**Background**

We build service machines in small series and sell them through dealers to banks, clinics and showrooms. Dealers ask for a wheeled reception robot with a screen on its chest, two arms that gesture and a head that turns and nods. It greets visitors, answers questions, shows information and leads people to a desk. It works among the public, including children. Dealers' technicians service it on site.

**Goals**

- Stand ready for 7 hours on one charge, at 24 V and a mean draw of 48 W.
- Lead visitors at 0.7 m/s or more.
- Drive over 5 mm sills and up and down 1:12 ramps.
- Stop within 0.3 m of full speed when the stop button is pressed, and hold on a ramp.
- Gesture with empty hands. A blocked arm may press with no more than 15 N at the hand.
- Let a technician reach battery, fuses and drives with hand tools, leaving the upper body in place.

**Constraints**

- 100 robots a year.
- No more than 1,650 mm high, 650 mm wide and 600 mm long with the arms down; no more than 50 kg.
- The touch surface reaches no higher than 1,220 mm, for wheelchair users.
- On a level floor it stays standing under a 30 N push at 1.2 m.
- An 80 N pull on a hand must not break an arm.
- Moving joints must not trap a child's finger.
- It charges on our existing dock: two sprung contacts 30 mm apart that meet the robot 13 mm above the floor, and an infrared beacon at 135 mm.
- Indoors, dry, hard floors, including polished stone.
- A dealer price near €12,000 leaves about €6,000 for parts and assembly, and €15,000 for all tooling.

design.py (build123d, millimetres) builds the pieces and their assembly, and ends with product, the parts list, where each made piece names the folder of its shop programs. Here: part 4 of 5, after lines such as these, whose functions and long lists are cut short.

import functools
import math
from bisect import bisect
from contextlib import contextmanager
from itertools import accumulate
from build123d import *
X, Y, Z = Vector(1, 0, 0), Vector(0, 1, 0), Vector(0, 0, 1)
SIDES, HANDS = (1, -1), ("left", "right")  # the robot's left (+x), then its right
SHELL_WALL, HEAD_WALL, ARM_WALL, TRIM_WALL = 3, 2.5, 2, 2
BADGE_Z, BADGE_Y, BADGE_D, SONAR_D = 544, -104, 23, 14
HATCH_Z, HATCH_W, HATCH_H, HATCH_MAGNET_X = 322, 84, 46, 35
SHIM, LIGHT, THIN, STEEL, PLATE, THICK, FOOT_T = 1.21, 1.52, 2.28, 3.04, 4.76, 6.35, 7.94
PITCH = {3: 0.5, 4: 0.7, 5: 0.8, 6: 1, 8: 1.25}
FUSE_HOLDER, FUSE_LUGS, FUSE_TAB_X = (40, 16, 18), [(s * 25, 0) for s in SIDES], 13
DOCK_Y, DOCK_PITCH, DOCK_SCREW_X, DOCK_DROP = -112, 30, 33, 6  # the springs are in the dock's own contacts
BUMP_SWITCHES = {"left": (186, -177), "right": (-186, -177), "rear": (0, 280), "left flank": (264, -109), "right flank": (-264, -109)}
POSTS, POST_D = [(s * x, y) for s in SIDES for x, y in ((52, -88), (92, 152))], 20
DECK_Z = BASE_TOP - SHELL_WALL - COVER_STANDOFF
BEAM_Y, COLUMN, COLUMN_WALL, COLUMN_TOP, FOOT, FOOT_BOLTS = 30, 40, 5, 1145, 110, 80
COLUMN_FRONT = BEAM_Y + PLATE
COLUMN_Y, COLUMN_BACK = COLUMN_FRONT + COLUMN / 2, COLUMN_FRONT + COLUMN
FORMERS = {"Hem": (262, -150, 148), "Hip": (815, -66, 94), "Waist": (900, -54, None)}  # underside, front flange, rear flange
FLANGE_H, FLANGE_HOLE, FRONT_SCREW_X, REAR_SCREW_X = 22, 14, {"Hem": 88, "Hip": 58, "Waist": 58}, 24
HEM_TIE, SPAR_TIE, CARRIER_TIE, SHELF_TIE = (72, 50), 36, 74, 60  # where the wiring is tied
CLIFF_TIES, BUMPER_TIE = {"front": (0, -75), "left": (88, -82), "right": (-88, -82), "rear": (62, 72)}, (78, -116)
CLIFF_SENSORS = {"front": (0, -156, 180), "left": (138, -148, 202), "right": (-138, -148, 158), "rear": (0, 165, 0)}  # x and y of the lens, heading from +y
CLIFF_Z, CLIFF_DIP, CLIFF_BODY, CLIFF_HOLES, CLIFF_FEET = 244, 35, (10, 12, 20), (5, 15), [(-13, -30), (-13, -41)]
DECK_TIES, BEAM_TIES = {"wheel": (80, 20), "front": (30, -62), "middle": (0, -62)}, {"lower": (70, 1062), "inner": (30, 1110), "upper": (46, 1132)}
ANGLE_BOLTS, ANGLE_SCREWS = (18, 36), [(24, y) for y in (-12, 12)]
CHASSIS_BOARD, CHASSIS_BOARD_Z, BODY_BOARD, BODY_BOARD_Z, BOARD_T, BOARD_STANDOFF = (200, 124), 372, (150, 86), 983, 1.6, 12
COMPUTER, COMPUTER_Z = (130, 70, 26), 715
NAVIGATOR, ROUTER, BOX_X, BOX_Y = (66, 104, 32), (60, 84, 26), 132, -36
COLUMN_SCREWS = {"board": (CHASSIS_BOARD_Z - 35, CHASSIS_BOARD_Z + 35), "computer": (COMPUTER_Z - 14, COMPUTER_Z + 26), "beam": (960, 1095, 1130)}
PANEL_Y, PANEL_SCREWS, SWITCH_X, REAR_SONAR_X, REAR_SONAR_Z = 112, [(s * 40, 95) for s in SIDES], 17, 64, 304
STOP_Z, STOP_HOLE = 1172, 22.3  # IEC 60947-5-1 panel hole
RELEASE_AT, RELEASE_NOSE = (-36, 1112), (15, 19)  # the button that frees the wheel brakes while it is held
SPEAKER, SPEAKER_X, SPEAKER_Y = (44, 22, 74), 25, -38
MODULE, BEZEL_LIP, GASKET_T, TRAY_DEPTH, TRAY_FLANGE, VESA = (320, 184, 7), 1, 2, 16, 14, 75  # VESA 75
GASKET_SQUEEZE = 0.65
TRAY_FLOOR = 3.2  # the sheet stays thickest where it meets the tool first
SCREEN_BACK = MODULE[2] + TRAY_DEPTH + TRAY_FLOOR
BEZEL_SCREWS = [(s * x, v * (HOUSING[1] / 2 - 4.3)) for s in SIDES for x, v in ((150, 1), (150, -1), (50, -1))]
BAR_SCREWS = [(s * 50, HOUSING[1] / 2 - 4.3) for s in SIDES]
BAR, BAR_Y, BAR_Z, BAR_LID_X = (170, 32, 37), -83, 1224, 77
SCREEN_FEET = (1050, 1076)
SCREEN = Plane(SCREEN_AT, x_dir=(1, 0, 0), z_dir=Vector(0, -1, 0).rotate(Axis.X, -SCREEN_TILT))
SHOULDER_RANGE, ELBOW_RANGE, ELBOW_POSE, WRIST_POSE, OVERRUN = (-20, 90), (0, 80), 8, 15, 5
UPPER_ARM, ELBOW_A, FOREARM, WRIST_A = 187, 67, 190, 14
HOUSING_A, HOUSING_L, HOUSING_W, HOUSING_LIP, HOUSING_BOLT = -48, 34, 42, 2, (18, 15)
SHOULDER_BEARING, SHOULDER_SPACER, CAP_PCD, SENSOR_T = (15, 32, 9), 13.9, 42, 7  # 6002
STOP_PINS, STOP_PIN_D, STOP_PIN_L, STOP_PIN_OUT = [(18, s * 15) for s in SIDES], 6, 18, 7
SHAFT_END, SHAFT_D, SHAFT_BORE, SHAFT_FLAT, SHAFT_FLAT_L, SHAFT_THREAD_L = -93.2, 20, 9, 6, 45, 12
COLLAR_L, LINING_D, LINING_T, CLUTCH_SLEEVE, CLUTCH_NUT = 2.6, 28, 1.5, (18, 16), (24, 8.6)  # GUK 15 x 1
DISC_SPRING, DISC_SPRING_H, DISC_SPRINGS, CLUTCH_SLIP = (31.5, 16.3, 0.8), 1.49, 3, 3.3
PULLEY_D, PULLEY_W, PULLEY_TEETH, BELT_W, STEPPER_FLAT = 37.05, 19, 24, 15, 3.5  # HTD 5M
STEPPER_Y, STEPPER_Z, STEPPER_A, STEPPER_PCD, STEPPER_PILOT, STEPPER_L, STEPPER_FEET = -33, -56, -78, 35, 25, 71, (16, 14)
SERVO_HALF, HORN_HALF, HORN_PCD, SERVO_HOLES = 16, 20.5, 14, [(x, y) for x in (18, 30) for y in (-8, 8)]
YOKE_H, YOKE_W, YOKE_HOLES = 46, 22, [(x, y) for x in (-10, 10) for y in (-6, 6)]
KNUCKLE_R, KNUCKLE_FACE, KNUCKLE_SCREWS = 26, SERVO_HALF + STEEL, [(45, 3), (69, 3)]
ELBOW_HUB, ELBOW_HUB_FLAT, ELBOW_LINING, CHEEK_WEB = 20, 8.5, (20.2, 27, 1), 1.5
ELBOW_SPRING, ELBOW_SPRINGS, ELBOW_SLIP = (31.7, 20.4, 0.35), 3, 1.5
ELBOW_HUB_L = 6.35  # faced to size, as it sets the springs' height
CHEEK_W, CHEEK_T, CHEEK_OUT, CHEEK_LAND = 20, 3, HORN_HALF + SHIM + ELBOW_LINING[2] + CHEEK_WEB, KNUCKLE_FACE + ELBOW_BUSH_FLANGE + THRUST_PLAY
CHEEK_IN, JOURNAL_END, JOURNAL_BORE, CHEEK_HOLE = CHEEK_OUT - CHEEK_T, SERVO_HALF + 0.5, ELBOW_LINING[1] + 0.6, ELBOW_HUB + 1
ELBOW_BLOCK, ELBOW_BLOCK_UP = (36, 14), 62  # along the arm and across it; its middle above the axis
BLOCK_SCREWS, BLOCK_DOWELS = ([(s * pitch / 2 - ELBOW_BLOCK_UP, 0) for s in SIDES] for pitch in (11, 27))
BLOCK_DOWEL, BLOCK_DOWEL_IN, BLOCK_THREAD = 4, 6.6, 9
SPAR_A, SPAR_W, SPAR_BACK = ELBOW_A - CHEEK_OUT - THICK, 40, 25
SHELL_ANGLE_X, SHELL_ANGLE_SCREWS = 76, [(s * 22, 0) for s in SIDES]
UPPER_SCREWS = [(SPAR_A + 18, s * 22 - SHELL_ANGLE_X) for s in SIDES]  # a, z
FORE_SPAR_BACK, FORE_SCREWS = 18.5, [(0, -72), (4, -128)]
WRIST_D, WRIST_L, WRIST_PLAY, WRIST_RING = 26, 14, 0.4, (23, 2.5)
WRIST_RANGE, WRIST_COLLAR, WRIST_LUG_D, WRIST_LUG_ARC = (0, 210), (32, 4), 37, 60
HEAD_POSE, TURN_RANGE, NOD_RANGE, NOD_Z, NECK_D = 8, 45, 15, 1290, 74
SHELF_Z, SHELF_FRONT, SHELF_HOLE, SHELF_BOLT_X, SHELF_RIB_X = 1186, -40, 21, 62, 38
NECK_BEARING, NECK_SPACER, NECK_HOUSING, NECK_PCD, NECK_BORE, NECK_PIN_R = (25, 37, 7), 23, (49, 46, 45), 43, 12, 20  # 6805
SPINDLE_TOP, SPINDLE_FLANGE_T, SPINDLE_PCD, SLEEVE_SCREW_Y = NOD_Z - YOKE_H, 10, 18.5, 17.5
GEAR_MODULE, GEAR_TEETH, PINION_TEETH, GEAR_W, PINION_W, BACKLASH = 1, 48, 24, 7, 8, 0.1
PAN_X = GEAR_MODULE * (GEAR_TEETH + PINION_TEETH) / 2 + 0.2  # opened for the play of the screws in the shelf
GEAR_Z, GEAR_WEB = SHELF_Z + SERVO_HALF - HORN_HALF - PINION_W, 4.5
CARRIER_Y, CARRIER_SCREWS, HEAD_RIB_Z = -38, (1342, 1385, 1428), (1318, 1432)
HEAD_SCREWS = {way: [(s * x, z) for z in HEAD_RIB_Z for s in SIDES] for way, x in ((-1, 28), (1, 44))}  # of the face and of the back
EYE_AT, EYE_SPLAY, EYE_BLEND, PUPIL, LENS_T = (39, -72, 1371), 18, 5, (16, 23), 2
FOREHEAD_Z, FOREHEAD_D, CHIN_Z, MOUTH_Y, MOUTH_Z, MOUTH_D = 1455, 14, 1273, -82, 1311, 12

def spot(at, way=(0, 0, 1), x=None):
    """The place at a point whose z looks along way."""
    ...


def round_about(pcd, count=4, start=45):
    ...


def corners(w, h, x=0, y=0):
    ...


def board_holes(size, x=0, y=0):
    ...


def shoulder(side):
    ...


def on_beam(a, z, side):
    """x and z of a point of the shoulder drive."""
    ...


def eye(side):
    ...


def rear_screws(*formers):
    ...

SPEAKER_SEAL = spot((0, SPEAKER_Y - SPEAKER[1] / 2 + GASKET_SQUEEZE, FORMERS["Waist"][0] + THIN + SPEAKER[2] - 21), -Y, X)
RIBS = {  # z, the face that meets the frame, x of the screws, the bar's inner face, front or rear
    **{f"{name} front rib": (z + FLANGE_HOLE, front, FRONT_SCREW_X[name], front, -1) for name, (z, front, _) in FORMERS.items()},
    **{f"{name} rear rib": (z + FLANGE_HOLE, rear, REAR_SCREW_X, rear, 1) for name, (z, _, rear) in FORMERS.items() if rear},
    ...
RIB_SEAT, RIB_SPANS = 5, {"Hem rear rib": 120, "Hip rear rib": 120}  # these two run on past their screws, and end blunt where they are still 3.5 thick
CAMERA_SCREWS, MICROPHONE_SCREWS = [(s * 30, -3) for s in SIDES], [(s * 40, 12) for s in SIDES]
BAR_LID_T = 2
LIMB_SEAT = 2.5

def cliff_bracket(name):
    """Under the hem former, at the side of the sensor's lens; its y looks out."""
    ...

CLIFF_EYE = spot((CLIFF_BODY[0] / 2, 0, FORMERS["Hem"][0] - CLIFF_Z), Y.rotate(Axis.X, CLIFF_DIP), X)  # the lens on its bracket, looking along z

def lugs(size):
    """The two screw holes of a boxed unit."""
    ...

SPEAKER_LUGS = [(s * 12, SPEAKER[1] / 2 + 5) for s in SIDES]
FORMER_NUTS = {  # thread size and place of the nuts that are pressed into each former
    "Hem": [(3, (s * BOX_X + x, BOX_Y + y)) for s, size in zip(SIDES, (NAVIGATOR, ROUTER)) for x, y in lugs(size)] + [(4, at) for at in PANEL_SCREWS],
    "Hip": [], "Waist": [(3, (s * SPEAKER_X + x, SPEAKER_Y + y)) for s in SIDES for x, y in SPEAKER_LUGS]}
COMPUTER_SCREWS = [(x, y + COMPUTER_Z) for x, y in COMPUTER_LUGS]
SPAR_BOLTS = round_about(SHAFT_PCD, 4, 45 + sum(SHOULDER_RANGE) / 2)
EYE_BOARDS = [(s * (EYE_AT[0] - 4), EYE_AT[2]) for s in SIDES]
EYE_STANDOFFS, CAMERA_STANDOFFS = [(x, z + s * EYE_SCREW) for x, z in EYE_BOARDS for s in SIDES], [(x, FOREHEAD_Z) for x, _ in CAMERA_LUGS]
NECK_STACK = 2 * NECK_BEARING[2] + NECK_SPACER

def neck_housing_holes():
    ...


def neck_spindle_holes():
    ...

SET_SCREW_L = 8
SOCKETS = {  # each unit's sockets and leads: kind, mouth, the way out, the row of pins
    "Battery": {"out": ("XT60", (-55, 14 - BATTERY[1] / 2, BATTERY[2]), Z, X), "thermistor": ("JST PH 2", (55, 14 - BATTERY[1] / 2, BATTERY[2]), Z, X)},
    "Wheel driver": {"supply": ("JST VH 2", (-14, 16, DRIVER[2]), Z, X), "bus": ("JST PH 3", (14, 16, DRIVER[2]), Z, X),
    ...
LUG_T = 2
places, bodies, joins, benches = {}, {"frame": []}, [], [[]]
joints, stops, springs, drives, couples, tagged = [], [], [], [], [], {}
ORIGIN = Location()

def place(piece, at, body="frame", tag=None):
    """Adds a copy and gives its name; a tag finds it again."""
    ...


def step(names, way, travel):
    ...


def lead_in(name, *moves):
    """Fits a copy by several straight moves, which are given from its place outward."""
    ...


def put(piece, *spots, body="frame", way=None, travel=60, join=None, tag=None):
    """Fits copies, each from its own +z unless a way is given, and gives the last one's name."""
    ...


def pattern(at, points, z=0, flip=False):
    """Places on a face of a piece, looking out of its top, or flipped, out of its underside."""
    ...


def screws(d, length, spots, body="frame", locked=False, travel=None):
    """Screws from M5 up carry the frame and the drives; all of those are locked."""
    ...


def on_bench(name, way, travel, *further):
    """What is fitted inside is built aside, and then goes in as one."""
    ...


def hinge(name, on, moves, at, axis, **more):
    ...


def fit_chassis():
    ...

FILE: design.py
def fit_former(name):
    z, _, rear = FORMERS[name]
    put("Former angle", *[spot((s * COLUMN / 2, COLUMN_Y, z), -Z, X * -s) for s in SIDES], way=Y)
    screws(5, 10, [spot((s * (COLUMN / 2 + STEEL), COLUMN_Y, z - drop), X * s) for s in SIDES for drop in ANGLE_BOLTS])
    top = Pos(0, 0, z + THIN)
    with on_bench(f"{name.lower()} former", Z, COLUMN_TOP + 10 - z):
        former = put(f"{name} former", Pos(0, 0, z))
        for d, at in FORMER_NUTS[name]:
            put(f"Clinch nut M{d}", *pattern(top, [at], -THIN, True), join=(former, "press"))
        if rear:
            put("Clinch nut M4", *[spot((x, rear - THIN, level), -Y) for x, level in rear_screws(name)], join=(former, "press"))
        for bracket in map(cliff_bracket, CLIFF_SENSORS if name == "Hem" else ()):
            put("Cliff bracket", bracket)
            screws(3, 6, pattern(bracket, CLIFF_FEET, -THIN, True), locked=True)
            put("Cliff sensor", bracket * CLIFF_EYE, way=-Z)
            screws(3, 16, [bracket * CLIFF_EYE * spot((CLIFF_BODY[0] / 2, 0, -back), X) for back in CLIFF_HOLES])
    screws(3, 6, pattern(top, [(s * (COLUMN / 2 + x), COLUMN_Y + y) for s in SIDES for x, y in ANGLE_SCREWS]), locked=True)
    return top


FRONT = Plane.XZ.offset(-COLUMN_FRONT).location  # the column's front face


def fit_frame():
    hem = fit_former("Hem")
    for piece, side, size in (("Navigation computer", 1, NAVIGATOR), ("Router", -1, ROUTER)):
        put(piece, hem * Pos(side * BOX_X, BOX_Y))
        screws(3, 6, pattern(places[piece][0], lugs(size), LUG_T))
    for carrier, bolts, holes, unit, z, thick in (("Board carrier", "board", board_holes(CHASSIS_BOARD, 0, CHASSIS_BOARD_Z), "Chassis board", CHASSIS_BOARD_Z, BOARD_T),
                                                  ("Computer carrier", "computer", COMPUTER_SCREWS, "Interface computer", COMPUTER_Z, LUG_T)):
        with on_bench(carrier.lower(), -Y, 60):
            put(carrier, FRONT)
            put("Standoff M3", *pattern(FRONT, holes), join=(f"{carrier}-1", "press"))
        screws(5, 10, pattern(FRONT, [(0, height) for height in COLUMN_SCREWS[bolts]], THIN))
        put(unit, FRONT * Pos(0, z, BOARD_STANDOFF))
        screws(3, 8, pattern(FRONT, holes, BOARD_STANDOFF + thick))
    with on_bench("switch panel", Y + Z, 80):
        put("Switch panel", hem * Pos(0, PANEL_Y))
        for piece, d, x, z in (("Main switch", 19, SWITCH_X, HATCH_Z), ("Charge socket", 12, -SWITCH_X, HATCH_Z), *(("Rear sonar", SONAR_D, s * REAR_SONAR_X, REAR_SONAR_Z) for s in SIDES)):
            put(piece, spot((x, PANEL_Y, z), Y, X))
            put(f"Panel nut M{d}", spot((x, PANEL_Y - STEEL, z), -Y, X))
    screws(4, 8, pattern(hem, PANEL_SCREWS, STEEL))
    fit_former("Hip")
    waist = fit_former("Waist")
    with on_bench("shoulder beam", Z, 260):
        put("Shoulder beam", FRONT)
        put("Standoff M3", *pattern(FRONT, board_holes(BODY_BOARD, 0, BODY_BOARD_Z)), join=("Shoulder beam-1", "press"))
    screws(5, 10, pattern(FRONT, [(0, z) for z in COLUMN_SCREWS["beam"]], PLATE))
    with on_bench("stop button", Y, 60):
        put("Stop bracket", FRONT * Pos(0, 0, -COLUMN - STEEL))
        put("Emergency stop button", spot((0, COLUMN_BACK + STEEL, STOP_Z), Y, X))
        put("Panel nut M22", spot((0, COLUMN_BACK, STOP_Z), -Y, X))
        put("Brake release button", *pattern(FRONT, [RELEASE_AT], -COLUMN - STEEL, True))
        put("Panel nut M19", *pattern(FRONT, [RELEASE_AT], -COLUMN))
    screws(5, 10, pattern(FRONT, [(0, z) for z in COLUMN_SCREWS["beam"][1:]], -COLUMN - STEEL, True))
    put("Body board", FRONT * Pos(0, BODY_BOARD_Z, BOARD_STANDOFF), travel=20)
    screws(3, 8, pattern(FRONT, board_holes(BODY_BOARD, 0, BODY_BOARD_Z), BOARD_STANDOFF + BOARD_T))
    put("Speaker", *pattern(waist, [(s * SPEAKER_X, SPEAKER_Y) for s in SIDES]))
    screws(3, 6, [at for speaker in places["Speaker"] for at in pattern(speaker, SPEAKER_LUGS, LUG_T)])


def fit_shoulder(side, hand):
    frame, arm, pinion = shoulder(side), f"{hand} upper arm", f"{hand} shoulder pulley"
    out = frame.x_axis.direction * side
    fixed = lambda a, x=Y: frame * spot((side * a, 0, 0), X * side, x)
    turning = lambda a: fixed(a, (-Y).rotate(Axis.X, sum(SHOULDER_RANGE) / 2))
    cap = HOUSING_A + HOUSING_L
    with on_bench(f"{hand} shoulder", -Y, 80):
        housing = put("Shoulder housing", fixed(HOUSING_A))
        put("Dowel 6x18", *pattern(fixed(HOUSING_A), STOP_PINS, -STOP_PIN_OUT), way=-out, join=(housing, "glue"))
        a = HOUSING_A + HOUSING_LIP
        for k in range(2):
            step([place("Bearing 6002 outer ring", fixed(a)), place("Bearing 6002 inner ring", fixed(a), arm)], out, 50)
            a += SHOULDER_BEARING[2]
            if not k:
                put("Shoulder outer spacer", fixed(a))
                put("Shoulder inner spacer", fixed(a), body=arm)
                a += SHOULDER_SPACER
        put("Bearing cap", fixed(cap))
        rotor = place("Angle sensor rotor", turning(cap + THIN), arm)
        step([place("Angle sensor", fixed(cap + THIN, -Z)), rotor], out, 30)
        screws(3, 16, pattern(fixed(cap), round_about(CAP_PCD), THIN + SENSOR_T))
        shaft = put("Shoulder shaft", turning(0), body=arm, travel=100, join=(rotor, "glue"))
        # The clutch: the disc springs press the two linings on the loose pulley, which slips on a bronze sleeve when the arm is forced.
        a = HOUSING_A + HOUSING_LIP
        for piece, thick in (("Clutch collar", COLLAR_L), ("Stop plate", THICK), ("Clutch lining", LINING_T), ("Shoulder pulley", PULLEY_W), ("Clutch lining", LINING_T), ("Clutch plate", STEEL)):
            a -= thick
            if slips := piece == "Shoulder pulley":
                put("Clutch sleeve", turning(a + (thick - CLUTCH_SLEEVE[1]) / 2), body=arm, way=-out, join=(shaft, "glue"))
            put(piece, turning(a), body=f"{hand} clutch" if slips else arm, way=-out, join=piece == "Stop plate" and (shaft, "glue"), tag=f"{hand} {piece}")
        for k in range(DISC_SPRINGS):
            put("Disc spring", turning(a - (k + k % 2) * DISC_SPRING_H) * Rot(180 * (k + 1), 0, 0), body=arm, way=-out)
        put("Clutch nut", turning(a - DISC_SPRINGS * DISC_SPRING_H) * Rot(180, 0, 0), body=arm)
    screws(5, 12, pattern(FRONT, [on_beam(HOUSING_A + HOUSING_BOLT[0], v * HOUSING_BOLT[1], side) for v in SIDES], 0, True))
    pulley_a = a + STEEL + LINING_T
    motor = lambda a, x=-Z: frame * spot((side * a, STEPPER_Y, STEPPER_Z), X * side, x)
    feet = [on_beam(STEPPER_A - STEPPER_FEET[0], STEPPER_Z + v * STEPPER_FEET[1], side) for v in SIDES]
    with on_bench(f"{hand} shoulder motor", -Y, 100):
        bracket = put("Stepper bracket", motor(STEPPER_A, Y) * Rot(180, 0, 0))
        put("Clinch nut M4", *pattern(FRONT, feet, PLATE + STEEL), join=(bracket, "press"))
        unit = [place("Shoulder motor", motor(STEPPER_A - STEEL)), place("Shoulder motor shaft", motor(STEPPER_A - STEEL), pinion)]
        step(unit, -out, 60)
        screws(3, 8, pattern(motor(STEPPER_A), round_about(STEPPER_PCD)), locked=True)
        pulley = put("Motor pulley", motor(pulley_a), body=pinion)
        put("Set screw with thread lock", *[motor(pulley_a) * spot(way * (seat + SET_SCREW_L) + Z * PULLEY_W / 2, way) for way, seat in ((X, STEPPER_FLAT), (Y, 4))], body=pinion)
    span = Vector(0, STEPPER_Y, STEPPER_Z)
    belt = place("Belt", frame * spot(X * side * (pulley_a + PULLEY_W / 2) + span / 2, X * side, span))
    benches[-1].append({"put": [belt], "in_place": "wound"})  # an endless belt, slid onto the plain pulley; the motor's is hooked into it while its bracket is loose
    screws(4, 10, pattern(FRONT, feet, 0, True), locked=True)  # with the bracket drawn down its slots by 60 N
    hinge(f"{hand} shoulder", "frame", arm, fixed(HOUSING_A + HOUSING_L / 2), -frame.x_axis.direction, range=SHOULDER_RANGE)
    hinge(f"{hand} clutch", arm, f"{hand} clutch", fixed(pulley_a + PULLEY_W / 2), -frame.x_axis.direction, holds_by=[tagged[f"{hand} Clutch lining"], tagged[f"{hand} Shoulder pulley"]])
    hinge(pinion, "frame", pinion, motor(STEPPER_A - STEEL - 5), -frame.x_axis.direction)
    couples.append({"follows": pinion, "drive": f"{hand} shoulder", "between": [pulley, tagged[f"{hand} Shoulder pulley"]], "belt": belt})
    drives.append({"joint": f"{hand} shoulder", "by": unit, "rated": 3, "peak": CLUTCH_SLIP, "speed": 45})  # what the gearhead bears, and what the clutch passes


def elbow(side, bent=0):
    return shoulder(side) * Pos(side * ELBOW_A, 0, -UPPER_ARM) * Rot(-bent, 0, 0)


def wrist(side):
    return elbow(side, ELBOW_POSE) * Pos(side * WRIST_A, 0, -FOREARM - WRIST_PLAY) * Rot(0, 0, side * WRIST_POSE)


def fit_elbow_clutch(hand, horns, axis):
    """The servo drives the outer cheek through two linings. After a slip it finds its zero again on the lower stop."""
    arm, clutch, z = f"{hand} upper arm", f"{hand} elbow horns", HORN_HALF + SHIM
    disc = put("Horn disc", horns * Pos(0, 0, HORN_HALF), body=clutch)
    put("Horn hub", horns * Pos(0, 0, z), body=clutch)
    lining = put("Elbow lining", horns * Pos(0, 0, z), body=arm)
    put("Elbow cheek", horns, body=arm)
    put("Elbow lining", horns * Pos(0, 0, CHEEK_OUT), body=arm)
    put("Pressure plate", horns * Pos(0, 0, CHEEK_OUT + ELBOW_LINING[2]), body=clutch)
    for k in range(ELBOW_SPRINGS):
        put("Elbow disc spring", horns * Pos(0, 0, CHEEK_OUT + ELBOW_LINING[2] + LIGHT + k * ELBOW_SPRING[2]), body=clutch)
    put("Horn disc", horns * Pos(0, 0, z + ELBOW_HUB_L), body=clutch)
    screws(3, 12, pattern(horns, round_about(HORN_PCD), z + ELBOW_HUB_L + SHIM), clutch, locked=True)
    hinge(clutch, f"{hand} forearm", clutch, horns, axis)
    couples.append({"follows": clutch, "drive": f"{hand} elbow", "ratio": -1, "between": [disc, lining], "friction": True})  # the horns stay with the cheek, and the servo turns round them


def fit_arm_frame(side, hand):
    arm, forearm, title = f"{hand} upper arm", f"{hand} forearm", hand.capitalize()
    spar, lower = shoulder(side) * spot((side * SPAR_A, 0, 0), X * side, -Z), elbow(side, ELBOW_POSE)
    servo, horns = (at * spot((0, 0, 0), X * side, -Z) for at in (lower, elbow(side)))
    out, across = spar.z_axis.direction, lower * spot((0, 0, 0), X, -Z)
    either_hand = lambda t: Pos(0, 0, t) * Rot(180, 0, 0) if side < 0 else ORIGIN
    with on_bench(f"{hand} arm frame", out, 40):
        unit = [place("Servo", servo, forearm, f"{hand} elbow"), place("Servo horns", horns, f"{hand} elbow horns")]
        step(unit, out, 40)
        for k, s in enumerate(SIDES, 1):
            with on_bench(f"{hand} knuckle {k}", across.z_axis.direction * s, 30):
                knuckle = put("Elbow knuckle", across * Pos(0, 0, min(s * SERVO_HALF, s * KNUCKLE_FACE)), body=forearm)
                put("Elbow bush", *pattern(across, [(0, 0)], s * KNUCKLE_FACE, s < 0), body=forearm, join=(knuckle, "press"))
            screws(3, 8, pattern(across, SERVO_HOLES[2:], s * KNUCKLE_FACE, s < 0), forearm, locked=True)
        with on_bench(f"{hand} forearm spar", across.x_axis.direction, 60):
            channel = put(f"{title} forearm spar", lower * spot((0, FORE_SPAR_BACK, 0), -Y, -Z), body=forearm)
            put("Clinch nut M4", *[at for s in SIDES for at in pattern(across, KNUCKLE_SCREWS, s * (SERVO_HALF - THIN), s > 0)], body=forearm, travel=10, join=(channel, "press"))
        screws(4, 8, [at for s in SIDES for at in pattern(across, KNUCKLE_SCREWS, s * KNUCKLE_FACE, s < 0)], forearm, locked=True)
        fit_elbow_clutch(hand, horns, -lower.x_axis.direction)
        with on_bench(f"{hand} elbow block", -out, 60):
            block = put("Elbow block", horns, body=arm, tag=f"{hand} block")
            for s, length in zip(SIDES, (10, 16)):
                put(f"Dowel {BLOCK_DOWEL}x{length}", *pattern(horns, BLOCK_DOWELS, s * (CHEEK_IN - BLOCK_DOWEL_IN), s < 0), body=arm, join=(block, "glue"))
        screws(4, 10, pattern(horns, BLOCK_SCREWS, CHEEK_OUT), arm, locked=True)
        put("Elbow cheek", horns * Rot(180, 0, 0), body=arm)
        put("Upper spar", spar * either_hand(THICK), body=arm, way=-out)
        screws(4, 16, pattern(horns, BLOCK_SCREWS, -CHEEK_OUT - THICK, True), arm, locked=True)
        angle = spar * Pos(SHELL_ANGLE_X, 0, -THIN) * Rot(0, 0, 180 * (side < 0))
        put("Shell angle", angle, body=arm, way=-out)
        screws(3, 8, pattern(angle, SHELL_ANGLE_SCREWS, 0, True), arm, locked=True)
    screws(4, 12, pattern(spar, [(x, side * y) for x, y in SPAR_BOLTS], THICK), arm, locked=True)
    hinge(f"{hand} elbow", arm, forearm, lower, -lower.x_axis.direction, range=[end - ELBOW_POSE for end in ELBOW_RANGE])
    drives.append({"joint": f"{hand} elbow", "by": unit, "rated": 1, "peak": ELBOW_SLIP, "speed": 60})  # the peak is what the clutch passes


def fit_arm_shells(side, hand):
    arm, forearm, title = f"{hand} upper arm", f"{hand} forearm", hand.capitalize()
    for limb, body, at, bosses, back in (("forearm", forearm, elbow(side, ELBOW_POSE), FORE_SCREWS, FORE_SPAR_BACK), ("upper arm", arm, shoulder(side), UPPER_SCREWS, SPAR_BACK)):
        behind = at.y_axis.direction
        with on_bench(f"{hand} {limb} front", -behind, 80):
            front = put(f"{title} {limb} front", at, body=body)
            put("Insert M3", *[at * spot((side * x, back - THIN, z), Y) for x, z in bosses], body=body, join=(front, "press"))
            if body == forearm:
                put("Elbow band front", at, body=body, way=behind, join=(front, "glue"))
        if body == forearm:
            with on_bench(f"{hand} hand", behind, 60):
                put(f"{title} hand", wrist(side), body=f"{hand} hand")
                o_ring = place("Wrist friction ring", wrist(side) * Pos(0, 0, WRIST_L / 2 + WRIST_PLAY), f"{hand} hand")
                benches[-1].append({"put": [o_ring], "in_place": "opened"})  # a closed ring, stretched over the collar
            ends = sorted(side * (end - WRIST_POSE) for end in WRIST_RANGE)  # the wrist is set by hand
            hinge(f"{hand} wrist", forearm, f"{hand} hand", wrist(side) * Pos(0, 0, WRIST_L / 2), at.z_axis.direction, range=ends, holds_by=[o_ring, front])
            stops.extend({"joint": f"{hand} wrist", "at": end, "between": [f"{title} hand-1", front]} for end in ends)
            with on_bench(f"{hand} {limb} back", behind, 80):
                shell = put(f"{title} {limb} back", at, body=body)
                put("Elbow band back", at, body=body, way=-behind, join=(shell, "glue"))
        else:
            put(f"{title} {limb} back", at, body=body, way=behind, travel=80)
        screws(3, 10, [at * spot((side * x, back + LIMB_SEAT, z), Y) for x, z in bosses], body)


HEAD = Rot(0, 0, HEAD_POSE)


def fit_neck():
    shelf, top = Pos(0, 0, SHELF_Z), HEAD * Pos(0, 0, SPINDLE_TOP)
    servo = spot((PAN_X, 0, SHELF_Z + SERVO_HALF), -Z, X)
    pinion = Pos(PAN_X, 0, GEAR_Z) * Rot(0, 0, (180 - HEAD_POSE * GEAR_TEETH) / PINION_TEETH)
    feet = [(s * SHELF_BOLT_X, SHELF_Z - SHELF_HOLE) for s in SIDES]
    with on_bench("neck", Z, 120):
        housing = put("Neck housing", shelf)
        put("Dowel 3x8", *[shelf * Pos(at) * Pos(0, 0, -depth) for at, _, _, depth in neck_housing_holes()[1]], join=(housing, "glue"))
        for z in (NECK_BEARING[2] + NECK_SPACER, 0):
            step([place("Bearing 6805 outer ring", shelf * Pos(0, 0, z)), place("Bearing 6805 inner ring", shelf * Pos(0, 0, z), "neck")], -Z, 50)
            if z:
                put("Neck outer spacer", shelf * Pos(0, 0, NECK_BEARING[2]), way=-Z)
                put("Neck inner spacer", shelf * Pos(0, 0, NECK_BEARING[2]), body="neck", way=-Z)
        with on_bench("neck shelf", -Z, 60):
            put("Neck shelf", shelf * Pos(0, 0, -STEEL))
            put("Clinch nut M4", *pattern(FRONT, feet, PLATE + STEEL), travel=20, join=("Neck shelf-1", "press"))
        screws(3, 8, pattern(shelf, round_about(NECK_PCD), -STEEL, True), locked=True)
        with on_bench("spindle", Z, 80):
            spindle = put("Neck spindle", top, body="neck")
            put("Dowel 3x8", *[top * Pos(at) * Pos(0, 0, depth - 8) for at, _, _, depth in neck_spindle_holes()[1]], body="neck", way=-Z, join=(spindle, "glue"))
        put("Neck gear", HEAD * Pos(0, 0, GEAR_Z), body="neck", way=-Z)
        screws(3, 10, pattern(HEAD, round_about(SPINDLE_PCD), GEAR_Z, True), "neck", locked=True)
        turn_unit = [place("Servo", servo, tag="head turn"), place("Servo horns", pinion * Pos(0, 0, PINION_W + HORN_HALF), "neck pinion")]
        step(turn_unit, Z, 80)
        screws(3, 8, pattern(servo, SERVO_HOLES, SERVO_HALF + STEEL), locked=True)
        put("Neck pinion", pinion, body="neck pinion", way=-Z)
        screws(3, 12, pattern(pinion, round_about(HORN_PCD), 0, True), "neck pinion", locked=True)
    screws(4, 10, pattern(FRONT, feet, 0, True), locked=True)
    put("Yoke cheek", top, top * Rot(0, 0, 180), body="neck")
    screws(3, 6, pattern(top, YOKE_HOLES, THIN), "neck", locked=True)
    nod = HEAD * spot((0, 0, NOD_Z), X, Z)
    nod_unit = [place("Servo", nod, "head", "head nod"), place("Servo horns", nod, "neck")]
    step(nod_unit, Z, 40)
    screws(3, 6, [at for s in SIDES for at in pattern(nod, round_about(HORN_PCD), s * (HORN_HALF + THIN), s < 0)], "neck", locked=True)
    put("Neck sleeve", top, body="neck", travel=110)
    screws(3, 8, pattern(top, [(0, s * SLEEVE_SCREW_Y) for s in SIDES], 3.5), "neck")
    put("Head carrier", HEAD * spot((0, CARRIER_Y, NOD_Z), Y, -X), body="head", way=Z)
    screws(3, 6, pattern(nod, SERVO_HOLES, -SERVO_HALF - THIN, True), "head", locked=True)
    hinge("head turn", "frame", "neck", shelf * Pos(0, 0, NECK_STACK / 2), Z, range=[s * TURN_RANGE - HEAD_POSE for s in (-1, 1)])
    hinge("neck pinion", "frame", "neck pinion", servo, Z)
    hinge("head nod", "neck", "head", nod, nod.z_axis.direction, range=[-NOD_RANGE, NOD_RANGE])
    couples.append({"follows": "neck pinion", "drive": "head turn", "ratio": -GEAR_TEETH / PINION_TEETH, "between": ["Neck pinion-1", "Neck gear-1"]})
    drives.append({"joint": "head turn", "by": turn_unit, "rated": 1.9, "peak": 5.5, "speed": 60})  # after the 2:1 gears
    drives.append({"joint": "head nod", "by": nod_unit, "rated": 1, "peak": 2.9, "speed": 40})


def fit_head():
    back = HEAD * Plane.XZ.offset(-CARRIER_Y).location
    with on_bench("face plate", back.z_axis.direction, 40):
        plate = put("Face plate", back, body="head")
        put("Standoff M3", *pattern(back, EYE_STANDOFFS + CAMERA_STANDOFFS), body="head", join=(plate, "press"))
        put("Clinch nut M3", *pattern(back, [(0, z) for z in CARRIER_SCREWS], THIN), body="head", join=(plate, "press"))
        put("Clinch nut M4", *pattern(back, HEAD_SCREWS[1], THIN), body="head", join=(plate, "press"))
        put("Eye board", *pattern(back, EYE_BOARDS, BOARD_STANDOFF), body="head")
        put("Head camera", back * Pos(0, FOREHEAD_Z, BOARD_STANDOFF + LUG_T), body="head")
        screws(3, 8, pattern(back, EYE_STANDOFFS, BOARD_STANDOFF + BOARD_T) + pattern(back, CAMERA_STANDOFFS, BOARD_STANDOFF + LUG_T), "head")
    screws(3, 8, pattern(back, [(0, z) for z in CARRIER_SCREWS], -THIN, True), "head")
    fit_shell("Face shell", -1, ["Chin rib", "Brow rib"], at=HEAD, body="head")
    fit_shell("Head back", 1, ["Nape rib", "Crown rib"], at=HEAD, body="head")
    for side, hand in zip(SIDES, HANDS):
        with on_bench(f"{hand} ear", HEAD.x_axis.direction * side, 40):
            disc = put(f"{hand.capitalize()} ear disc", HEAD, body="head")
            put(f"{hand.capitalize()} ear ring", HEAD, body="head", way=HEAD.x_axis.direction * side, join=(disc, "glue"))
        joins.extend([disc, shell, "snap"] for shell in ("Face shell-1", "Head back-1"))


def fit_screen():
    at, behind = SCREEN.location, -SCREEN.z_dir
    middle, bar = SCREEN.from_local_coords((0, 0, -SCREEN_BACK)), spot((0, BAR_Y, BAR_Z), -Y, X)
    lid_screws = [(s * BAR_LID_X, 0) for s in SIDES]
    with on_bench("screen", -Y, 140):
        bezel = put("Screen bezel", at)
        put("Insert M3", *pattern(at, BEZEL_SCREWS + BAR_SCREWS, -MODULE[2], True), join=(bezel, "press"))
        put("Screen gasket", at * Pos(0, 0, -GASKET_SQUEEZE), way=behind, join=(bezel, "glue"))
        put("Display", at, way=behind)
        with on_bench("screen back", behind, 40):
            plate = put("Screen plate", at * Pos(0, 0, TRAY_FLOOR - SCREEN_BACK))
            put("Clinch nut M4", *pattern(at, corners(VESA, VESA), TRAY_FLOOR + THIN - SCREEN_BACK), join=(plate, "press"))
            put("Screen back", at, way=behind)
            for side, hand in zip(SIDES, HANDS):
                with on_bench(f"{hand} screen bracket", behind, 40):
                    bracket = put(f"{hand.capitalize()} screen bracket", spot(middle + X * side * (VESA / 2 + FLANGE_HOLE), X * -side, Z))
                    put("Clinch nut M4", *[spot((side * VESA / 2, BEAM_Y - THIN, z), -Y) for z in SCREEN_FEET], join=(bracket, "press"))
            screws(4, 10, pattern(at, corners(VESA, VESA), -SCREEN_BACK - THIN, True), travel=80)
        screws(3, 8, pattern(at, BEZEL_SCREWS, -MODULE[2] - SHELL_WALL, True))
        with on_bench("camera bar", SCREEN.y_dir, 40):
            housing = put("Camera bar", at)
            put("Insert M3", *pattern(bar, lid_screws, -BAR[1], True), join=(housing, "press"))
            with on_bench("cameras", Y, 50):
                put("Camera lid", bar * Pos(0, 0, -BAR[1] - BAR_LID_T))
                put("Depth camera", bar)
                put("Microphone array", bar)
                screws(3, 6, pattern(bar, CAMERA_SCREWS + MICROPHONE_SCREWS, -BAR[1] - BAR_LID_T, True))
            screws(3, 6, pattern(bar, lid_screws, -BAR[1] - BAR_LID_T, True))
        screws(3, 10, pattern(at, BAR_SCREWS, -MODULE[2] - SHELL_WALL - 2, True))
    screws(4, 10, pattern(FRONT, [(s * VESA / 2, z) for s in SIDES for z in SCREEN_FEET], 0, True))

def fit_shell(piece, way, ribs, trims=(), strips=(), at=ORIGIN, body="frame"):
    """The frame is the bonding jig: the ribs are screwed to it first, and the shell is bonded onto them with shims in its seams, so that every screw finds its hole.
    From then on a shell comes off with its ribs: a back one through its own holes, a front one from behind, so that no screw shows."""
    seats = lambda rib, grip: [at * spot((s * RIBS[rib][2], RIBS[rib][1] + grip, RIBS[rib][0]), Y) for s in SIDES]
    out = at.y_axis.direction * way
    for rib in ribs:
        if way < 0:
            with on_bench(rib.lower(), out, 60):
                put(rib, at, body=body)
                put("Insert M4", *seats(rib, 0), body=body, join=(f"{rib}-1", "press"))
            screws(4, 8, seats(rib, STEEL if rib == "Collar rib" else THIN), body, travel=140)
        else:
            put(rib, at, body=body, way=out, travel=200)
            screws(4, 10, seats(rib, RIB_SEAT), body, travel=140)
        joins.append([f"{rib}-1", f"{piece}-1", "glue"])
    with on_bench(piece.lower(), out, 240):
        shell = put(piece, at, body=body)
        for strip in strips:
            for side, hand in zip(SIDES, HANDS):
                lead_in(name := place(f"{hand.capitalize()} {strip} seam strip", at), X * -side * 20, Y * 60)
                joins.append([name, shell, "glue"])
        if "Speaker grille" in trims:
            duct = put("Speaker duct", at, way=-out, travel=120, join=(shell, "glue"))
            put("Speaker gasket", SPEAKER_SEAL, way=-out, travel=120, join=(duct, "glue"))
        for trim in trims:
            put(trim, at, way=out, travel=120, join=(shell, "glue"))
        if piece == "Face shell":
            put("Eye lens", *[at * eye(s).offset(-HEAD_WALL - LENS_T).location for s in SIDES], body=body, way=-out, travel=100, join=(shell, "glue"))
        if "V trim" in trims:
            badge = spot((0, BADGE_Y, BADGE_Z), -Y, X)
            put("Badge", badge, join=(shell, "glue"))
            put("Front sonar", badge, join=("Badge-1", "glue"))


def fit_robot():
    fit_chassis()
    fit_frame()
    for side, hand in zip(SIDES, HANDS):
        fit_shoulder(side, hand)
    fit_neck()
    for side, hand in zip(SIDES, HANDS):
        fit_arm_frame(side, hand)
        fit_arm_shells(side, hand)
    fit_head()
    fit_shell("Chest front", -1, ["Waist front rib", "Collar rib"], ["Speaker grille"], ["chest"])
    fit_screen()
    fit_shell("Chest back", 1, ["Lower back rib", "Upper back rib"])
    fit_shell("Skirt front", -1, ["Hem front rib", "Hip front rib"], ["V trim"], ["hem", "hip"])
    fit_shell("Skirt back", 1, ["Hem rear rib", "Hip rear rib"], ["Back trim"])
    # The bands belong to the skirt and only lap the chest: eight screws open the skirt to the chassis board, with chest and screen in place.
    put("Waist band front", ORIGIN, way=-Y, travel=120, join=("Skirt front-1", "glue"))
    put("Waist band back", ORIGIN, way=Y, travel=140, join=("Skirt back-1", "glue"))
    with on_bench("hatch", Y, 80):
        hatch = put("Service hatch", ORIGIN, body="hatch")
        put("Magnet", *[spot((s * HATCH_MAGNET_X, PANEL_Y, HATCH_Z), Y) for s in SIDES], body="hatch", way=-Y, join=(hatch, "glue"))
    # Its magnets stick to the switch panel; it is pulled off to reach the charging socket.
    joints.append({"name": "hatch", "type": "slide", "on": "frame", "moves": "hatch", "at": [0, PANEL_Y, HATCH_Z], "axis": [0, 1, 0], "range": [0, 80], "loose": True})


# ---------------------------------------------------------------- wiring
def numbered(sockets):
    return {name: (f"J{k}", *socket) for k, (name, socket) in enumerate(sockets.items(), 1)}


# On each board, sockets of one series and pin count have supply, ground and signals on the same pins:
# EH for the bus, XA for the 12 V units, Micro-Fit for the switch panel, PH for sensors and lights, XH and VH for the 24 V branches.
CAN, COMPUTER_PORT = ("EH", ["CANH", "CANL", "GND"]), ("XA", ["+12V", "GND", "CANH", "CANL"])
CHASSIS_SOCKETS = numbered({  # the series of each socket, and the net on each pin
    "battery": ("XT60", ["GND", "BAT"]), "main switch": ("Micro-Fit", ["FUSED", "+24V"]), "charge socket": ("Micro-Fit", ["CHARGER", "GND", "INHIBIT"]), "dock": ("VH", ["DOCK", "GND"]),
    "stop": ("XH", ["STOP_FEED", "STOP", "RELEASE_FEED", "RELEASE"]), "left drive": ("VH", ["+24L", "GND"]), "right drive": ("VH", ["+24R", "GND"]), "trunk": ("VH", ["+24V", "+24A", "GND"]),
    "router": ("XA", ["+12V", "GND"]), "navigator": COMPUTER_PORT, "trunk bus": CAN, **{f"{hand} bus": CAN for hand in HANDS},
    **{f"{where} cliff": ("PH", ["+3V3", f"CLIFF_{where.upper()}", "GND"]) for where in CLIFF_SENSORS}, "receiver": ("PH", ["+3V3", "BEACON", "GND"]),
    **{f"{where} sonar": ("PH", ["+3V3", f"TRIG_{where.upper()}", f"ECHO_{where.upper()}", "GND"]) for where in ("front", *HANDS)},
    **{f"{where} bumper": ("PH", ["BUMP_" + where.upper().replace(" ", "_"), "GND"]) for where in BUMP_SWITCHES}, "thermistor": ("PH", ["PACK_HEAT", "GND"]),
    **{f"{hand} brake": ("XH", ["BRAKE", "GND"]) for hand in HANDS}})
SERVO_SOCKETS = {hand: ("XH", ["GND", rail, "SERVO"]) for hand, rail in zip(HANDS, ("+24S", "+24T"))}
BODY_SOCKETS = numbered({
    "trunk": ("VH", ["+24V", "+24A", "GND"]), "trunk bus": CAN, "computer": COMPUTER_PORT,
    "head turn": SERVO_SOCKETS["left"], "head nod": SERVO_SOCKETS["right"], "eyes": ("PH", ["+12E", "EYE_LEFT", "+12E", "EYE_RIGHT"]),
    **{f"{hand} {name}": socket for hand in HANDS for name, socket in (
        ("stepper", ("XH", [f"{end}_{hand.upper()}" for end in ("A2", "A1", "B1", "B2")])), ("angle", ("PH", ["+3V3", f"ANGLE_{hand.upper()}", "GND"])), ("elbow", SERVO_SOCKETS[hand]))}})
EYE_SOCKETS = numbered({"supply": ("PH", ["+12V", "EYE"])})
COLOURS = ("yellow", "green", "blue", "white", "orange", "violet", "grey")
FREE_LENGTHS = {  # between the ends and ties of each harness, run by run
    "Battery lead": [140, 160, 100, 85, 115], "Dock lead": [125, 165, 195, 190], "Left wheel harness": [70, 90, 65, 215, 190, 200, 85, 75, 80], "Left motor phases": [210],
    "Left motor sensors": [205], "Right wheel harness": [75, 110, 65, 210, 195, 190, 85, 95, 185, 195], "Right motor phases": [210], "Right motor sensors": [205],
    "Floor sensor harness": [100, 85, 125, 95, 105, 175, 120, 110, 130, 105, 120, 110, 130, 105, 120], "Lidar lead": [85, 178, 160],
    "Switch panel harness": [140, 130, 145, 105], "Rear sonar leads": [115, 70, 120, 185], "Front cliff lead": [155, 65], "Left cliff lead": [185, 70], "Right cliff lead": [205, 70],
    "Rear cliff lead": [155, 115], "Front sonar lead": [195], "Navigator lead": [95], "Router lead": [125], "Lower network cable": [270],
    "Upper network cable": [295, 110], "Trunk": [130, 150, 135, 200, 105, 165, 195, 255, 80, 65, 65], "Computer lead": [150, 95], "Left speaker lead": [115, 110],
    "Left arm harness": [60, 65, 75, 110, 130, 80, 265, 100, 205], "Right speaker lead": [130, 100], "Right arm harness": [60, 65, 75, 110, 130, 80, 265, 100, 205],
    "Head turn lead": [110, 160], "Head harness": [95, 155, 165, 110, 110, 325, 90, 110, 100, 100], "Display cable": [175, 150, 80],
    "Depth camera lead": [105, 44, 170, 150, 85], "Microphone array lead": [125, 44, 170, 160, 80]}


def listed(vector):
    return [round(v, 3) for v in Vector(vector)]


def place_of(copy):
    piece, k = copy.rsplit("-", 1)
    return places[piece][int(k) - 1]


def socket(copy, name="out"):
    """The end of a harness at a bought unit."""
    kind, at, out, row = SOCKETS[copy.rsplit("-", 1)[0]][name]
    mouth = Plane(place_of(copy) * spot(at, out, row))
    return {"on": copy, "by": kind, "at": listed(mouth.origin), "out": listed(mouth.z_dir), "row": listed(mouth.x_dir)}


def terminals(copy, by, at, out, row, **more):
    return {"on": copy, "by": by, "at": listed(at), "out": listed(Vector(out).normalized()), "row": listed(row), **more}


def tie(copy, at, along, **more):
    return {"tie": copy, "at": listed(at), "along": listed(along), **more}


def laced(former, x, off):
    """A tie round the column above a former, with the bundle's middle off its front face."""
    return tie("Column-1", (x, COLUMN_FRONT - off, FORMERS[former][0] + 20 + x / 2), Z)


def on_bridge(name, side, off):
    """A tie on the shoulder beam, off behind it or, if negative, in front."""
    x, z = BEAM_TIES[name]
    return tie("Shoulder beam-1", (side * x, off + (COLUMN_FRONT if off > 0 else BEAM_Y), z), Z)


class Harness:
    """Those in the base are laid before its cover goes on; their upper ends are tied and plugged later."""

    def __init__(self, name, after, **holds):
        self.later, self.lengths = {"after": "Chassis board-1"} if after in ("@deck", "@battery bar") else {}, iter(FREE_LENGTHS.get(name, ()))
        holds = {key: hold | self.later if key == "hem" else hold for key, hold in holds.items()}
        self.data = {"name": name, "after": after, "ends": {}, "holds": holds, "runs": [], "wires": [], "cables": []}
        harnesses.append(self.data)

    def connect(self, a, b, nets, size, amps, first=1):
        for k, net in enumerate(nets):
            colour = "black" if net == "GND" else "orange" if net in ("+24L", "+24R", "+24A") else "red" if net[0] == "+" or net in ("PACK", "BAT", "DOCK", "CHARGER") else COLOURS[k]
            self.data["wires"].append([net, f"{a}.{first + k}", f"{b}.{k + 1}", f"{size} {colour}", amps])

    def board(self, board, name):
        ref, _, nets = (CHASSIS_SOCKETS if board == "Chassis" else BODY_SOCKETS)[name]
        self.data["ends"][f"{board} {name}"] = {"board": f"{board} board-1", "ref": ref, "keyed": f"label {ref}", **self.later}
        return nets

    def feed(self, board, name, size, amps, **far):
        """Wires, pin for pin, from a board's socket to the far end."""
        self.data["ends"].update(far)
        self.connect(f"{board} {name}", *far, self.board(board, name), size, amps)

    def link(self, nets, size, amps, **ends):
        self.data["ends"].update(ends)
        self.connect(*ends, nets, size, amps)

    def ready_made(self, kind, d, amps, **ends):
        self.data["ends"].update(ends)
        self.data["cables"].append({"kind": kind, "d": d, **dict(zip(("from", "to"), ends)), "amps": amps})

    def run(self, *way, cover=None):
        via = []
        for stop in way[:-1]:
            via += [stop, next(self.lengths, 0)] if isinstance(stop, str) else [listed(stop)]
        self.data["runs"].append({"via": via + [way[-1]], **({"cover": cover} if cover else {})})


harnesses = []
MAIN, HEAVY, POWER, SUPPLY, SIGNAL, FINE = "AWG12 silicone", "AWG16 silicone", "AWG18 silicone", "AWG22 silicone", "AWG26 silicone", "AWG28 silicone"


def wire_base():
    under_deck = lambda name, side, off: tie("Deck-1", (side * DECK_TIES[name][0], DECK_TIES[name][1], DECK_Z - off), Y)
    at_edge = lambda side: tie("Deck-1", (side * BUMPER_TIE[0], BUMPER_TIE[1], DECK_Z - 1.5), X)
    fuse_tab = lambda side: terminals("Main fuse holder-1", "spade 6.3", place_of("Main fuse holder-1").position + (side * FUSE_TAB_X, -FUSE_HOLDER[1] / 2, FUSE_HOLDER[2] / 2), -Y, X)
    h = Harness("Battery lead", "@battery bar", hem=laced("Hem", -11, 5), fork={"at": [-10, -2, 160], "along": listed(Y)})
    h.board("Chassis", "battery")
    h.data["ends"].update({"battery": socket("Battery-1"), "fuse in": fuse_tab(-1), "fuse out": fuse_tab(1)})
    h.connect("Chassis battery", "battery", ["GND"], MAIN, 14)
    h.connect("battery", "fuse in", ["PACK"], MAIN, 14, 2)
    h.connect("Chassis battery", "fuse out", ["BAT"], MAIN, 14, 2)
    h.run("Chassis battery", (-58, -24, 322), (-30, -22, 326), (-13, 8, 312), "hem")
    h.run("hem", (-11, 18, 224), (-10, -22, 196), (-10, -20, 170), "fork", cover="braid")
    h.run("fork", (-48, 30, 172), "battery")
    h.run("fork", "fuse out")
    h.run("battery", (-42, 46, 172), (-24, 32, 156), "fuse in")
    h = Harness("Dock lead", "@deck", hem=laced("Hem", -19, 0), deck=under_deck("front", -1, 2.5))
    for k, net in enumerate(h.board("Chassis", "dock"), 1):
        h.data["ends"][f"contact {k}"] = terminals(f"Washer M4-{k}", "ring M4", place_of(f"Washer M4-{k}").position + Z, Y, Z)
        h.connect("Chassis dock", f"contact {k}", [net], POWER, 3, k)
    h.run("Chassis dock", (-56, -14, 312), "hem", (-16, 18, 222), (-26, -24, 196), "deck")
    for k, side in enumerate(SIDES, 1):
        h.run("deck", (-20, -95, 140), (side * DOCK_PITCH / 2, -80, 50), f"contact {k}")
    for k, (side, hand) in enumerate(zip(SIDES, HANDS), 1):
        title, driver, motor = hand.capitalize(), f"Wheel driver-{k}", f"Wheel motor-{k}"
        h = Harness(f"{title} wheel harness", "@deck", hem=laced("Hem", side * 3.2, 5.2), deck=under_deck("wheel", side, 3.5))
        h.feed("Chassis", f"{hand} drive", HEAVY, 3.8, supply=socket(driver, "supply"))
        h.feed("Chassis", f"{hand} bus", SIGNAL, 0.05, bus=socket(driver, "bus"))
        h.feed("Chassis", f"{hand} brake", SIGNAL, 0.2, brake=socket(motor, "brake"))
        h.run(f"Chassis {hand} drive", "hem")
        h.run(f"Chassis {hand} brake", "hem")
        h.run(f"Chassis {hand} bus", "hem", cover="twisted")
        h.run("hem", (side * 4, 20, 222), (side * 22, -14, 198), (side * 52, -16, 170), "deck", cover="twisted")
        h.run("deck", "supply")
        h.run("deck", "bus", cover="twisted")
        h.run("deck", "brake")
        if side > 0:
            h.feed("Chassis", "thermistor", SIGNAL, 0.01, thermistor=socket("Battery-1", "thermistor") | {"after": "@battery bar"})
            h.run("Chassis thermistor", "hem")
            h.run("deck", "thermistor")
        else:
            h.data["holds"]["post"] = tie("Deck post-4", (POSTS[3][0] - POST_D / 2 - 1.5, POSTS[3][1], 100), Z)
            h.feed("Chassis", "rear bumper", SIGNAL, 0.01, bumper=socket("Bumper switch-3"))
            h.run("Chassis rear bumper", "hem")
            h.run("deck", (-104, 100, 172), "post", (-86, 205, 55), (-40, 242, 62), "bumper")
        for name, nets, size, amps in (("phases", ["U", "V", "W"], "AWG20 silicone", 3.8), ("sensors", ["+5V", "HALL_U", "HALL_V", "HALL_W", "ENC_A", "ENC_B", "GND"], FINE, 0.05)):
            h = Harness(f"{title} motor {name}", driver)
            h.link(nets, size, amps, motor=socket(motor, name), driver=socket(driver, name))
            h.run("motor", (side * 112, 45, 172), "driver", cover="sleeve")
    h = Harness("Floor sensor harness", "@deck", hem=laced("Hem", 9.5, 2.9), deck=under_deck("middle", 1, 3), left=at_edge(1), right=at_edge(-1))
    sensors = {f"{where} bumper": f"Bumper switch-{k}" for k, where in enumerate(BUMP_SWITCHES, 1) if where != "rear"} | {"receiver": "Dock receiver-1"}
    for name, sensor in sensors.items():
        h.feed("Chassis", name, SIGNAL, 0.03, **{name: socket(sensor)})
        h.run(f"Chassis {name}", "hem")
    h.run("hem", (8, 18, 224), (4, -22, 196), "deck", cover="braid")
    h.run("deck", "receiver")
    for side, hand in zip(SIDES, HANDS):
        h.data["holds"][f"{hand} fork"] = {"at": [side * 180, -122, 128], "along": listed(Vector(side, 0, -2).normalized())}
        h.run("deck", (side * 22, -96, 172), hand, (side * 145, -120, 170), f"{hand} fork", cover="sleeve")
        h.run(f"{hand} fork", f"{hand} bumper")
        h.run(f"{hand} fork", f"{hand} flank bumper")
    h = Harness("Lidar lead", "@deck", hem=laced("Hem", 16, 2.6), deck=under_deck("front", 1, 2))
    h.link(["+5V", "LIDAR_TX", "LIDAR_RX", "SPIN", "GND"], SIGNAL, 0.4, lidar=socket("Lidar scanner-1"), computer=socket("Navigation computer-1", "lidar") | h.later)
    h.run("lidar", "deck", (26, -26, 196), (16, 18, 222), "hem", (40, -6, 300), (96, -14, 320), "computer", cover="sleeve")


def wire_skirt():
    on_hem = lambda side, off: tie("Hem former-1", (side * HEM_TIE[0], HEM_TIE[1], FORMERS["Hem"][0] + THIN + off), Y)
    on_column = lambda z, off: tie("Column-1", (-COLUMN / 2 - off, COLUMN_Y, z), Z)
    h = Harness("Switch panel harness", "@switch panel", hem=on_hem(-1, 3.5))
    h.feed("Chassis", "main switch", POWER, 2.5, switch=terminals("Main switch-1", "solder", (SWITCH_X, PANEL_Y - 20, HATCH_Z - 4), (0, -1, -1), X, pitch=7))
    h.feed("Chassis", "charge socket", POWER, 3, charger=terminals("Charge socket-1", "solder", (-SWITCH_X, PANEL_Y - 12, HATCH_Z), (-1, -1, 0), Z, pitch=3.5))
    h.run("Chassis main switch", (-52, -8, 320), "hem", (-20, 90, 285), "switch")
    h.run("Chassis charge socket", (-86, -2, 320), "hem", "charger")
    h = Harness("Rear sonar leads", "@switch panel", hem=on_hem(1, 2.5))
    for k, hand in enumerate(HANDS, 1):
        h.feed("Chassis", f"{hand} sonar", SIGNAL, 0.02, **{hand: socket(f"Rear sonar-{k}")})
    h.run("Chassis left sonar", (76, 2, 310), "hem", "left")
    h.run("Chassis right sonar", (62, 0, 305), "hem", (20, 100, 276), (-40, 84, 302), "right")
    ways = {"front": [(30, -4, 275), (18, -24, 254)], "left": [(36, -2, 275), (48, -22, 255)], "right": [(-30, -4, 275), (-46, -22, 255)], "rear": [(40, 6, 280), (42, 24, 254)]}
    for k, (name, way) in enumerate(ways.items(), 1):  # tied up short, so that they stay out of the lidar's plane
        h = Harness(f"{name.capitalize()} cliff lead", "Chassis board-1", hem=tie("Hem former-1", (*CLIFF_TIES[name], FORMERS["Hem"][0] - 1.6), Y))
        h.feed("Chassis", f"{name} cliff", FINE, 0.03, sensor=socket(f"Cliff sensor-{k}"))
        h.run(f"Chassis {name} cliff", *way, "hem", "sensor")
    h = Harness("Front sonar lead", "@skirt front")
    h.feed("Chassis", "front sonar", SIGNAL, 0.02, sonar=socket("Front sonar-1"))
    h.run("Chassis front sonar", (20, -40, 440), "sonar", cover="sleeve")
    for name, box in (("navigator", "Navigation computer-1"), ("router", "Router-1")):
        h = Harness(f"{name.capitalize()} lead", "Chassis board-1")
        h.feed("Chassis", name, SUPPLY, 0.9, box=socket(box, "supply"))
        h.run(f"Chassis {name}", "box", cover="twisted")
    h = Harness("Lower network cable", "Router-1")
    h.ready_made("Cat6 slim patch cable", 3.8, 0.1, computer=socket("Navigation computer-1", "lan"), router=socket("Router-1", "lan 1"))
    h.run("computer", (0, -66, 350), "router")
    h = Harness("Upper network cable", "Interface computer-1", column=tie("Column-1", (-10, COLUMN_FRONT - 2.2, 560), Z))
    h.ready_made("Cat6 slim patch cable", 3.8, 0.1, router=socket("Router-1", "lan 2"), computer=socket("Interface computer-1", "lan"))
    h.run("router", (-80, -8, 420), "column", "computer")
    h = Harness("Trunk", "Body board-1", low=on_column(490, 4.6), high=on_column(650, 4.6), hip=laced("Hip", -16, 3.7),
                beam=on_bridge("lower", -1, 2), top=on_bridge("upper", -1, 2))
    for name, size, amps in (("trunk", HEAVY, 5.3), ("trunk bus", SIGNAL, 0.05)):
        h.board("Body", name)
        h.connect(f"Chassis {name}", f"Body {name}", h.board("Chassis", name), size, amps)
        h.run(f"Chassis {name}", (-28, 4, 425), "low", cover="twisted")
        h.run("hip", (-10, 4, 915), f"Body {name}", cover="twisted")
    h.data["ends"].update(button=terminals("Emergency stop button-1", "screw", (-10, COLUMN_BACK - 19, STOP_Z), -X, Y, pitch=7),
                          release=terminals("Brake release button-1", "screw", (RELEASE_AT[0], COLUMN_BACK - 13, RELEASE_AT[1] - 9.5), -Z, X, pitch=6))
    nets = h.board("Chassis", "stop")
    h.connect("Chassis stop", "button", nets[:2], SUPPLY, 0.7)
    h.connect("Chassis stop", "release", nets[2:], SUPPLY, 0.4, 3)
    h.run("Chassis stop", (-24, 10, 425), "low")
    h.run("low", "high", (-32, 44, 745), (-26, 27, 775), "hip", cover="braid")
    h.run("hip", (-36, 28, 900), (-50, 40, 930), "beam", cover="twisted")
    h.run("beam", "top", "button")
    h.run("beam", "release")


def wire_body():
    computer = "Interface computer-1"
    taped = lambda x, off: {"by": "tape", "on": f"Speaker-{1 if x > 0 else 2}", "at": [x, SPEAKER_Y + SPEAKER[1] / 2 + off, FORMERS["Waist"][0] + SPEAKER[2] - 8], "along": listed(Z)}
    h = Harness("Computer lead", "Body board-1", hip=laced("Hip", 1, 2.3))
    h.feed("Body", "computer", SUPPLY, 1.7, computer=socket(computer, "supply"))
    h.run("Body computer", (30, 6, 905), "hip", "computer", cover="twisted")
    for k, (side, hand) in enumerate(zip(SIDES, HANDS), 1):
        title, along_axis = hand.capitalize(), lambda a, z=0: (shoulder(side) * Pos(side * a, 0, z)).position
        h = Harness(f"{title} speaker lead", f"Speaker-{k}", hip=laced("Hip", 1.5 + side * 12.5, 1.4))
        h.link([f"SOUND_{hand.upper()}_{pole}" for pole in "PN"], SIGNAL, 1.1, speaker=socket(f"Speaker-{k}"), computer=socket(computer, f"{hand} speaker"))
        h.run("speaker", (side * 20, 2, 905), "hip", "computer", cover="twisted")
        h = Harness(f"{title} arm harness", f"@{hand} arm frame", beam=on_bridge("lower", side, -3), top=on_bridge("upper", side, -1.6),
                    spar=tie(f"Upper spar-{k}", along_axis(SPAR_A + THICK + 1.6, -SPAR_TIE), shoulder(side).z_axis.direction),
                    cuff=tie(tagged[f"{hand} block"], (elbow(side) * Pos(0, ELBOW_BLOCK[1] / 2 + 1.6, ELBOW_BLOCK_UP)).position, shoulder(side).z_axis.direction))
        h.feed("Body", f"{hand} stepper", "AWG24 silicone", 1.5, stepper=socket(f"Shoulder motor-{k}"))
        h.feed("Body", f"{hand} angle", FINE, 0.02, angle=socket(f"Angle sensor-{k}"))
        h.feed("Body", f"{hand} elbow", SIGNAL, 0.7, elbow=socket(tagged[f"{hand} elbow"]) | {"fitted_in_place": True})
        for name in ("stepper", "angle", "elbow"):
            h.run(f"Body {hand} {name}", "beam")
        h.run("beam", (side * 54, -6, 1094), "stepper")
        h.run("beam", (side * 132, 12, 1105), "angle")
        h.run("beam", (side * 56, 20, 1095), "top", along_axis(SHAFT_END - 18, -5), along_axis(SHAFT_END), along_axis(SPAR_A), along_axis(SPAR_A + 18, -10), "spar", "cuff",
              *[(elbow(side, ELBOW_POSE) * Pos(0, y, z)).position for y, z in ((3, 36), (12, 22), (27, 2), (19, -22), (14.3, -38), (8, -56))], "elbow")
    h = Harness("Head turn lead", "@neck", beam=on_bridge("inner", 1, -1.6))
    h.feed("Body", "head turn", SIGNAL, 0.7, servo=socket(tagged["head turn"]))
    h.run("Body head turn", (18, 18, 1070), "beam", (52, -4, 1160), (77, -22, 1178), (86, -14, 1201), "servo")
    in_head = lambda *at: (HEAD * Pos(*at)).position
    h = Harness("Head harness", "@face plate", hip=laced("Hip", -3.5, 1.4), speaker=taped(-12, 1.3), beam=on_bridge("inner", -1, -2.5), carrier=tie("Head carrier-1", in_head(0, CARRIER_Y + THIN + 2.5, NOD_Z + CARRIER_TIE), Z))
    h.feed("Body", "head nod", SIGNAL, 0.7, servo=socket(tagged["head nod"]) | {"fitted_in_place": True})
    h.ready_made("USB 2.0 screened robot cable, one twisted pair and two supply cores", 2.6, 0.2,
                 computer=socket(computer, "head camera"), camera=socket("Head camera-1") | {"fitted_in_place": True})
    h.board("Body", "eyes")
    h.run("computer", "hip", (-6, 0, 900), "speaker", (-14, 6, 1060), "beam")
    h.run("Body head nod", (-22, 18, 1070), "beam")
    h.run("Body eyes", (-18, 18, 1070), "beam")
    h.run("beam", (0, 2, 1165), (0, 0, SPINDLE_TOP), in_head(0, 22, 1276), in_head(0, 26, 1315), "carrier")
    h.run("carrier", in_head(4, -12, 1378), "servo")
    h.run("carrier", in_head(0, -24, 1440), "camera")
    for k, (side, hand) in enumerate(zip(SIDES, HANDS), 1):
        h.data["ends"][hand] = {"board": f"Eye board-{k}", "ref": EYE_SOCKETS["supply"][0]}
        h.connect("Body eyes", hand, ["+12E>+12V", f"EYE_{hand.upper()}>EYE"], FINE, 0.03, 2 * k - 1)
        h.run("carrier", in_head(side * 20, -8, 1392), hand)
    # The screen's three cables are tied to the open frame, clear of the belts, and plugged in as the screen is offered up.
    h = Harness("Display cable", "@neck", hip=laced("Hip", 6, 2.3), speaker=taped(10, 2.2))
    h.ready_made("USB-C cable", 4, 1.4, display=socket("Display-1"), computer=socket(computer, "display"))
    h.run("display", (4, -40, 1050), "speaker", (8, 2, 900), "hip", "computer")
    for k, side, piece, name in ((1, 1, "Depth camera", "depth camera"), (2, -1, "Microphone array", "microphones")):
        h = Harness(f"{piece} lead", "@neck", hip=laced("Hip", 1.5 + side * 9, 1.8), speaker=taped(side * 40, 1.7),
                    shelf=tie("Neck shelf-1", (side * SHELF_TIE, SHELF_FRONT - 1.7, SHELF_Z - SHELF_HOLE + 2), Z),
                    motor={"by": "tape", "on": f"Shoulder motor-{k}", "at": listed((shoulder(side) * Pos(side * (STEPPER_A - 22), STEPPER_Y - 22.6, STEPPER_Z)).position), "along": listed(Z)})
        h.ready_made("USB cable", 3, 0.4, unit=socket(f"{piece}-1"), computer=socket(computer, name))
        h.run("unit", (side * 68, -19, 1204), (side * 63, -37, 1190), "shelf", "motor", (side * 56, -30, 1035), "speaker", (side * 26, 2, 900), "hip", "computer")


# Rail        source                                               feeds, by way of
# BAT         battery, 20 A fuse beside it, AWG12                  the chassis board: 14 A with every drive at its rating, 19.5 A with the wheels at their peak
# +24V        BAT, 5 A fuse, main switch                           both boards' converters, 2 A (trunk); relay coils and precharge through the stop button
# +24L, +24R  BAT, relays K1 (30 A) and K2 (16 A), 10 A fuse each  a wheel driver with its motor, 3.8 A, peak 6.6 A (wheel harnesses, CAN)
# BRAKE       +24V by stop button and controller; or BAT or the    both wheel brakes, 0.4 A (wheel harnesses)
#             charger by a 0.75 A fuse and the release button
# +24A        BAT, relays K1 and K3 (16 A), 7.5 A fuse             stepper drivers, 1.5 A together, the servo rails, and by a diode the body board's converter (trunk, arm harnesses)
# +24S, +24T  +24A, 2 A fuse each on the body board                left elbow and head turn; right elbow and nod; 0.7 A a servo (arm and head harnesses, one-wire bus)
# +12V        a 3 A converter on each board                        navigation computer with lidar, router; interface computer with display, cameras, speakers
# +12E        +12V, 0.3 A fuse on the body board                   eye lights (head harness)
# +3V3        a module on each board, from +12V; the chassis       controllers; cliff, dock and sonar sensors; bumper switches; pack thermistor; shoulder angle sensors
#             board's also from either charging inlet
# The stop button drops all three relays, so that two contacts in series open before every motor. The wheel brakes then close, and K3 loads the
# steppers with a resistor, so that a raised arm sinks slowly. The charger's plug bridges INHIBIT to ground, which holds K2 and K3 open.
# So does the release button, which frees the brakes of a stopped or switched-off robot while it is held: about 20 N then wheel it away.
# Charging current flows only while the controller, which reads the pack's voltage and heat, holds its switch on.
# The body board's fuses are electronic, and reset when the main switch is turned off and on.
def wiring():
    wire_base()
    wire_skirt()
    wire_body()
    return harnesses


def copies(piece, shape):
    return [at * shape for at in places[piece]]


def made(material, finish, *names):
    return {name: {"folder": name.lower().replace(" ", "_"), "material": material, "finish": finish} for name in names}


def thread(d, at, way, length, male=False, pitch=None):
    return {"male": male, "d": d, "pitch": pitch or PITCH[d], "from": list(at), "to": list(Vector(at) + way * length)}


def unit(name, grams, finish="black plastic", material="ABS", threads=()):
    return {"bought": name, "grams": grams, "finish": finish, "material": material, **({"threads": list(threads)} if threads else {})}
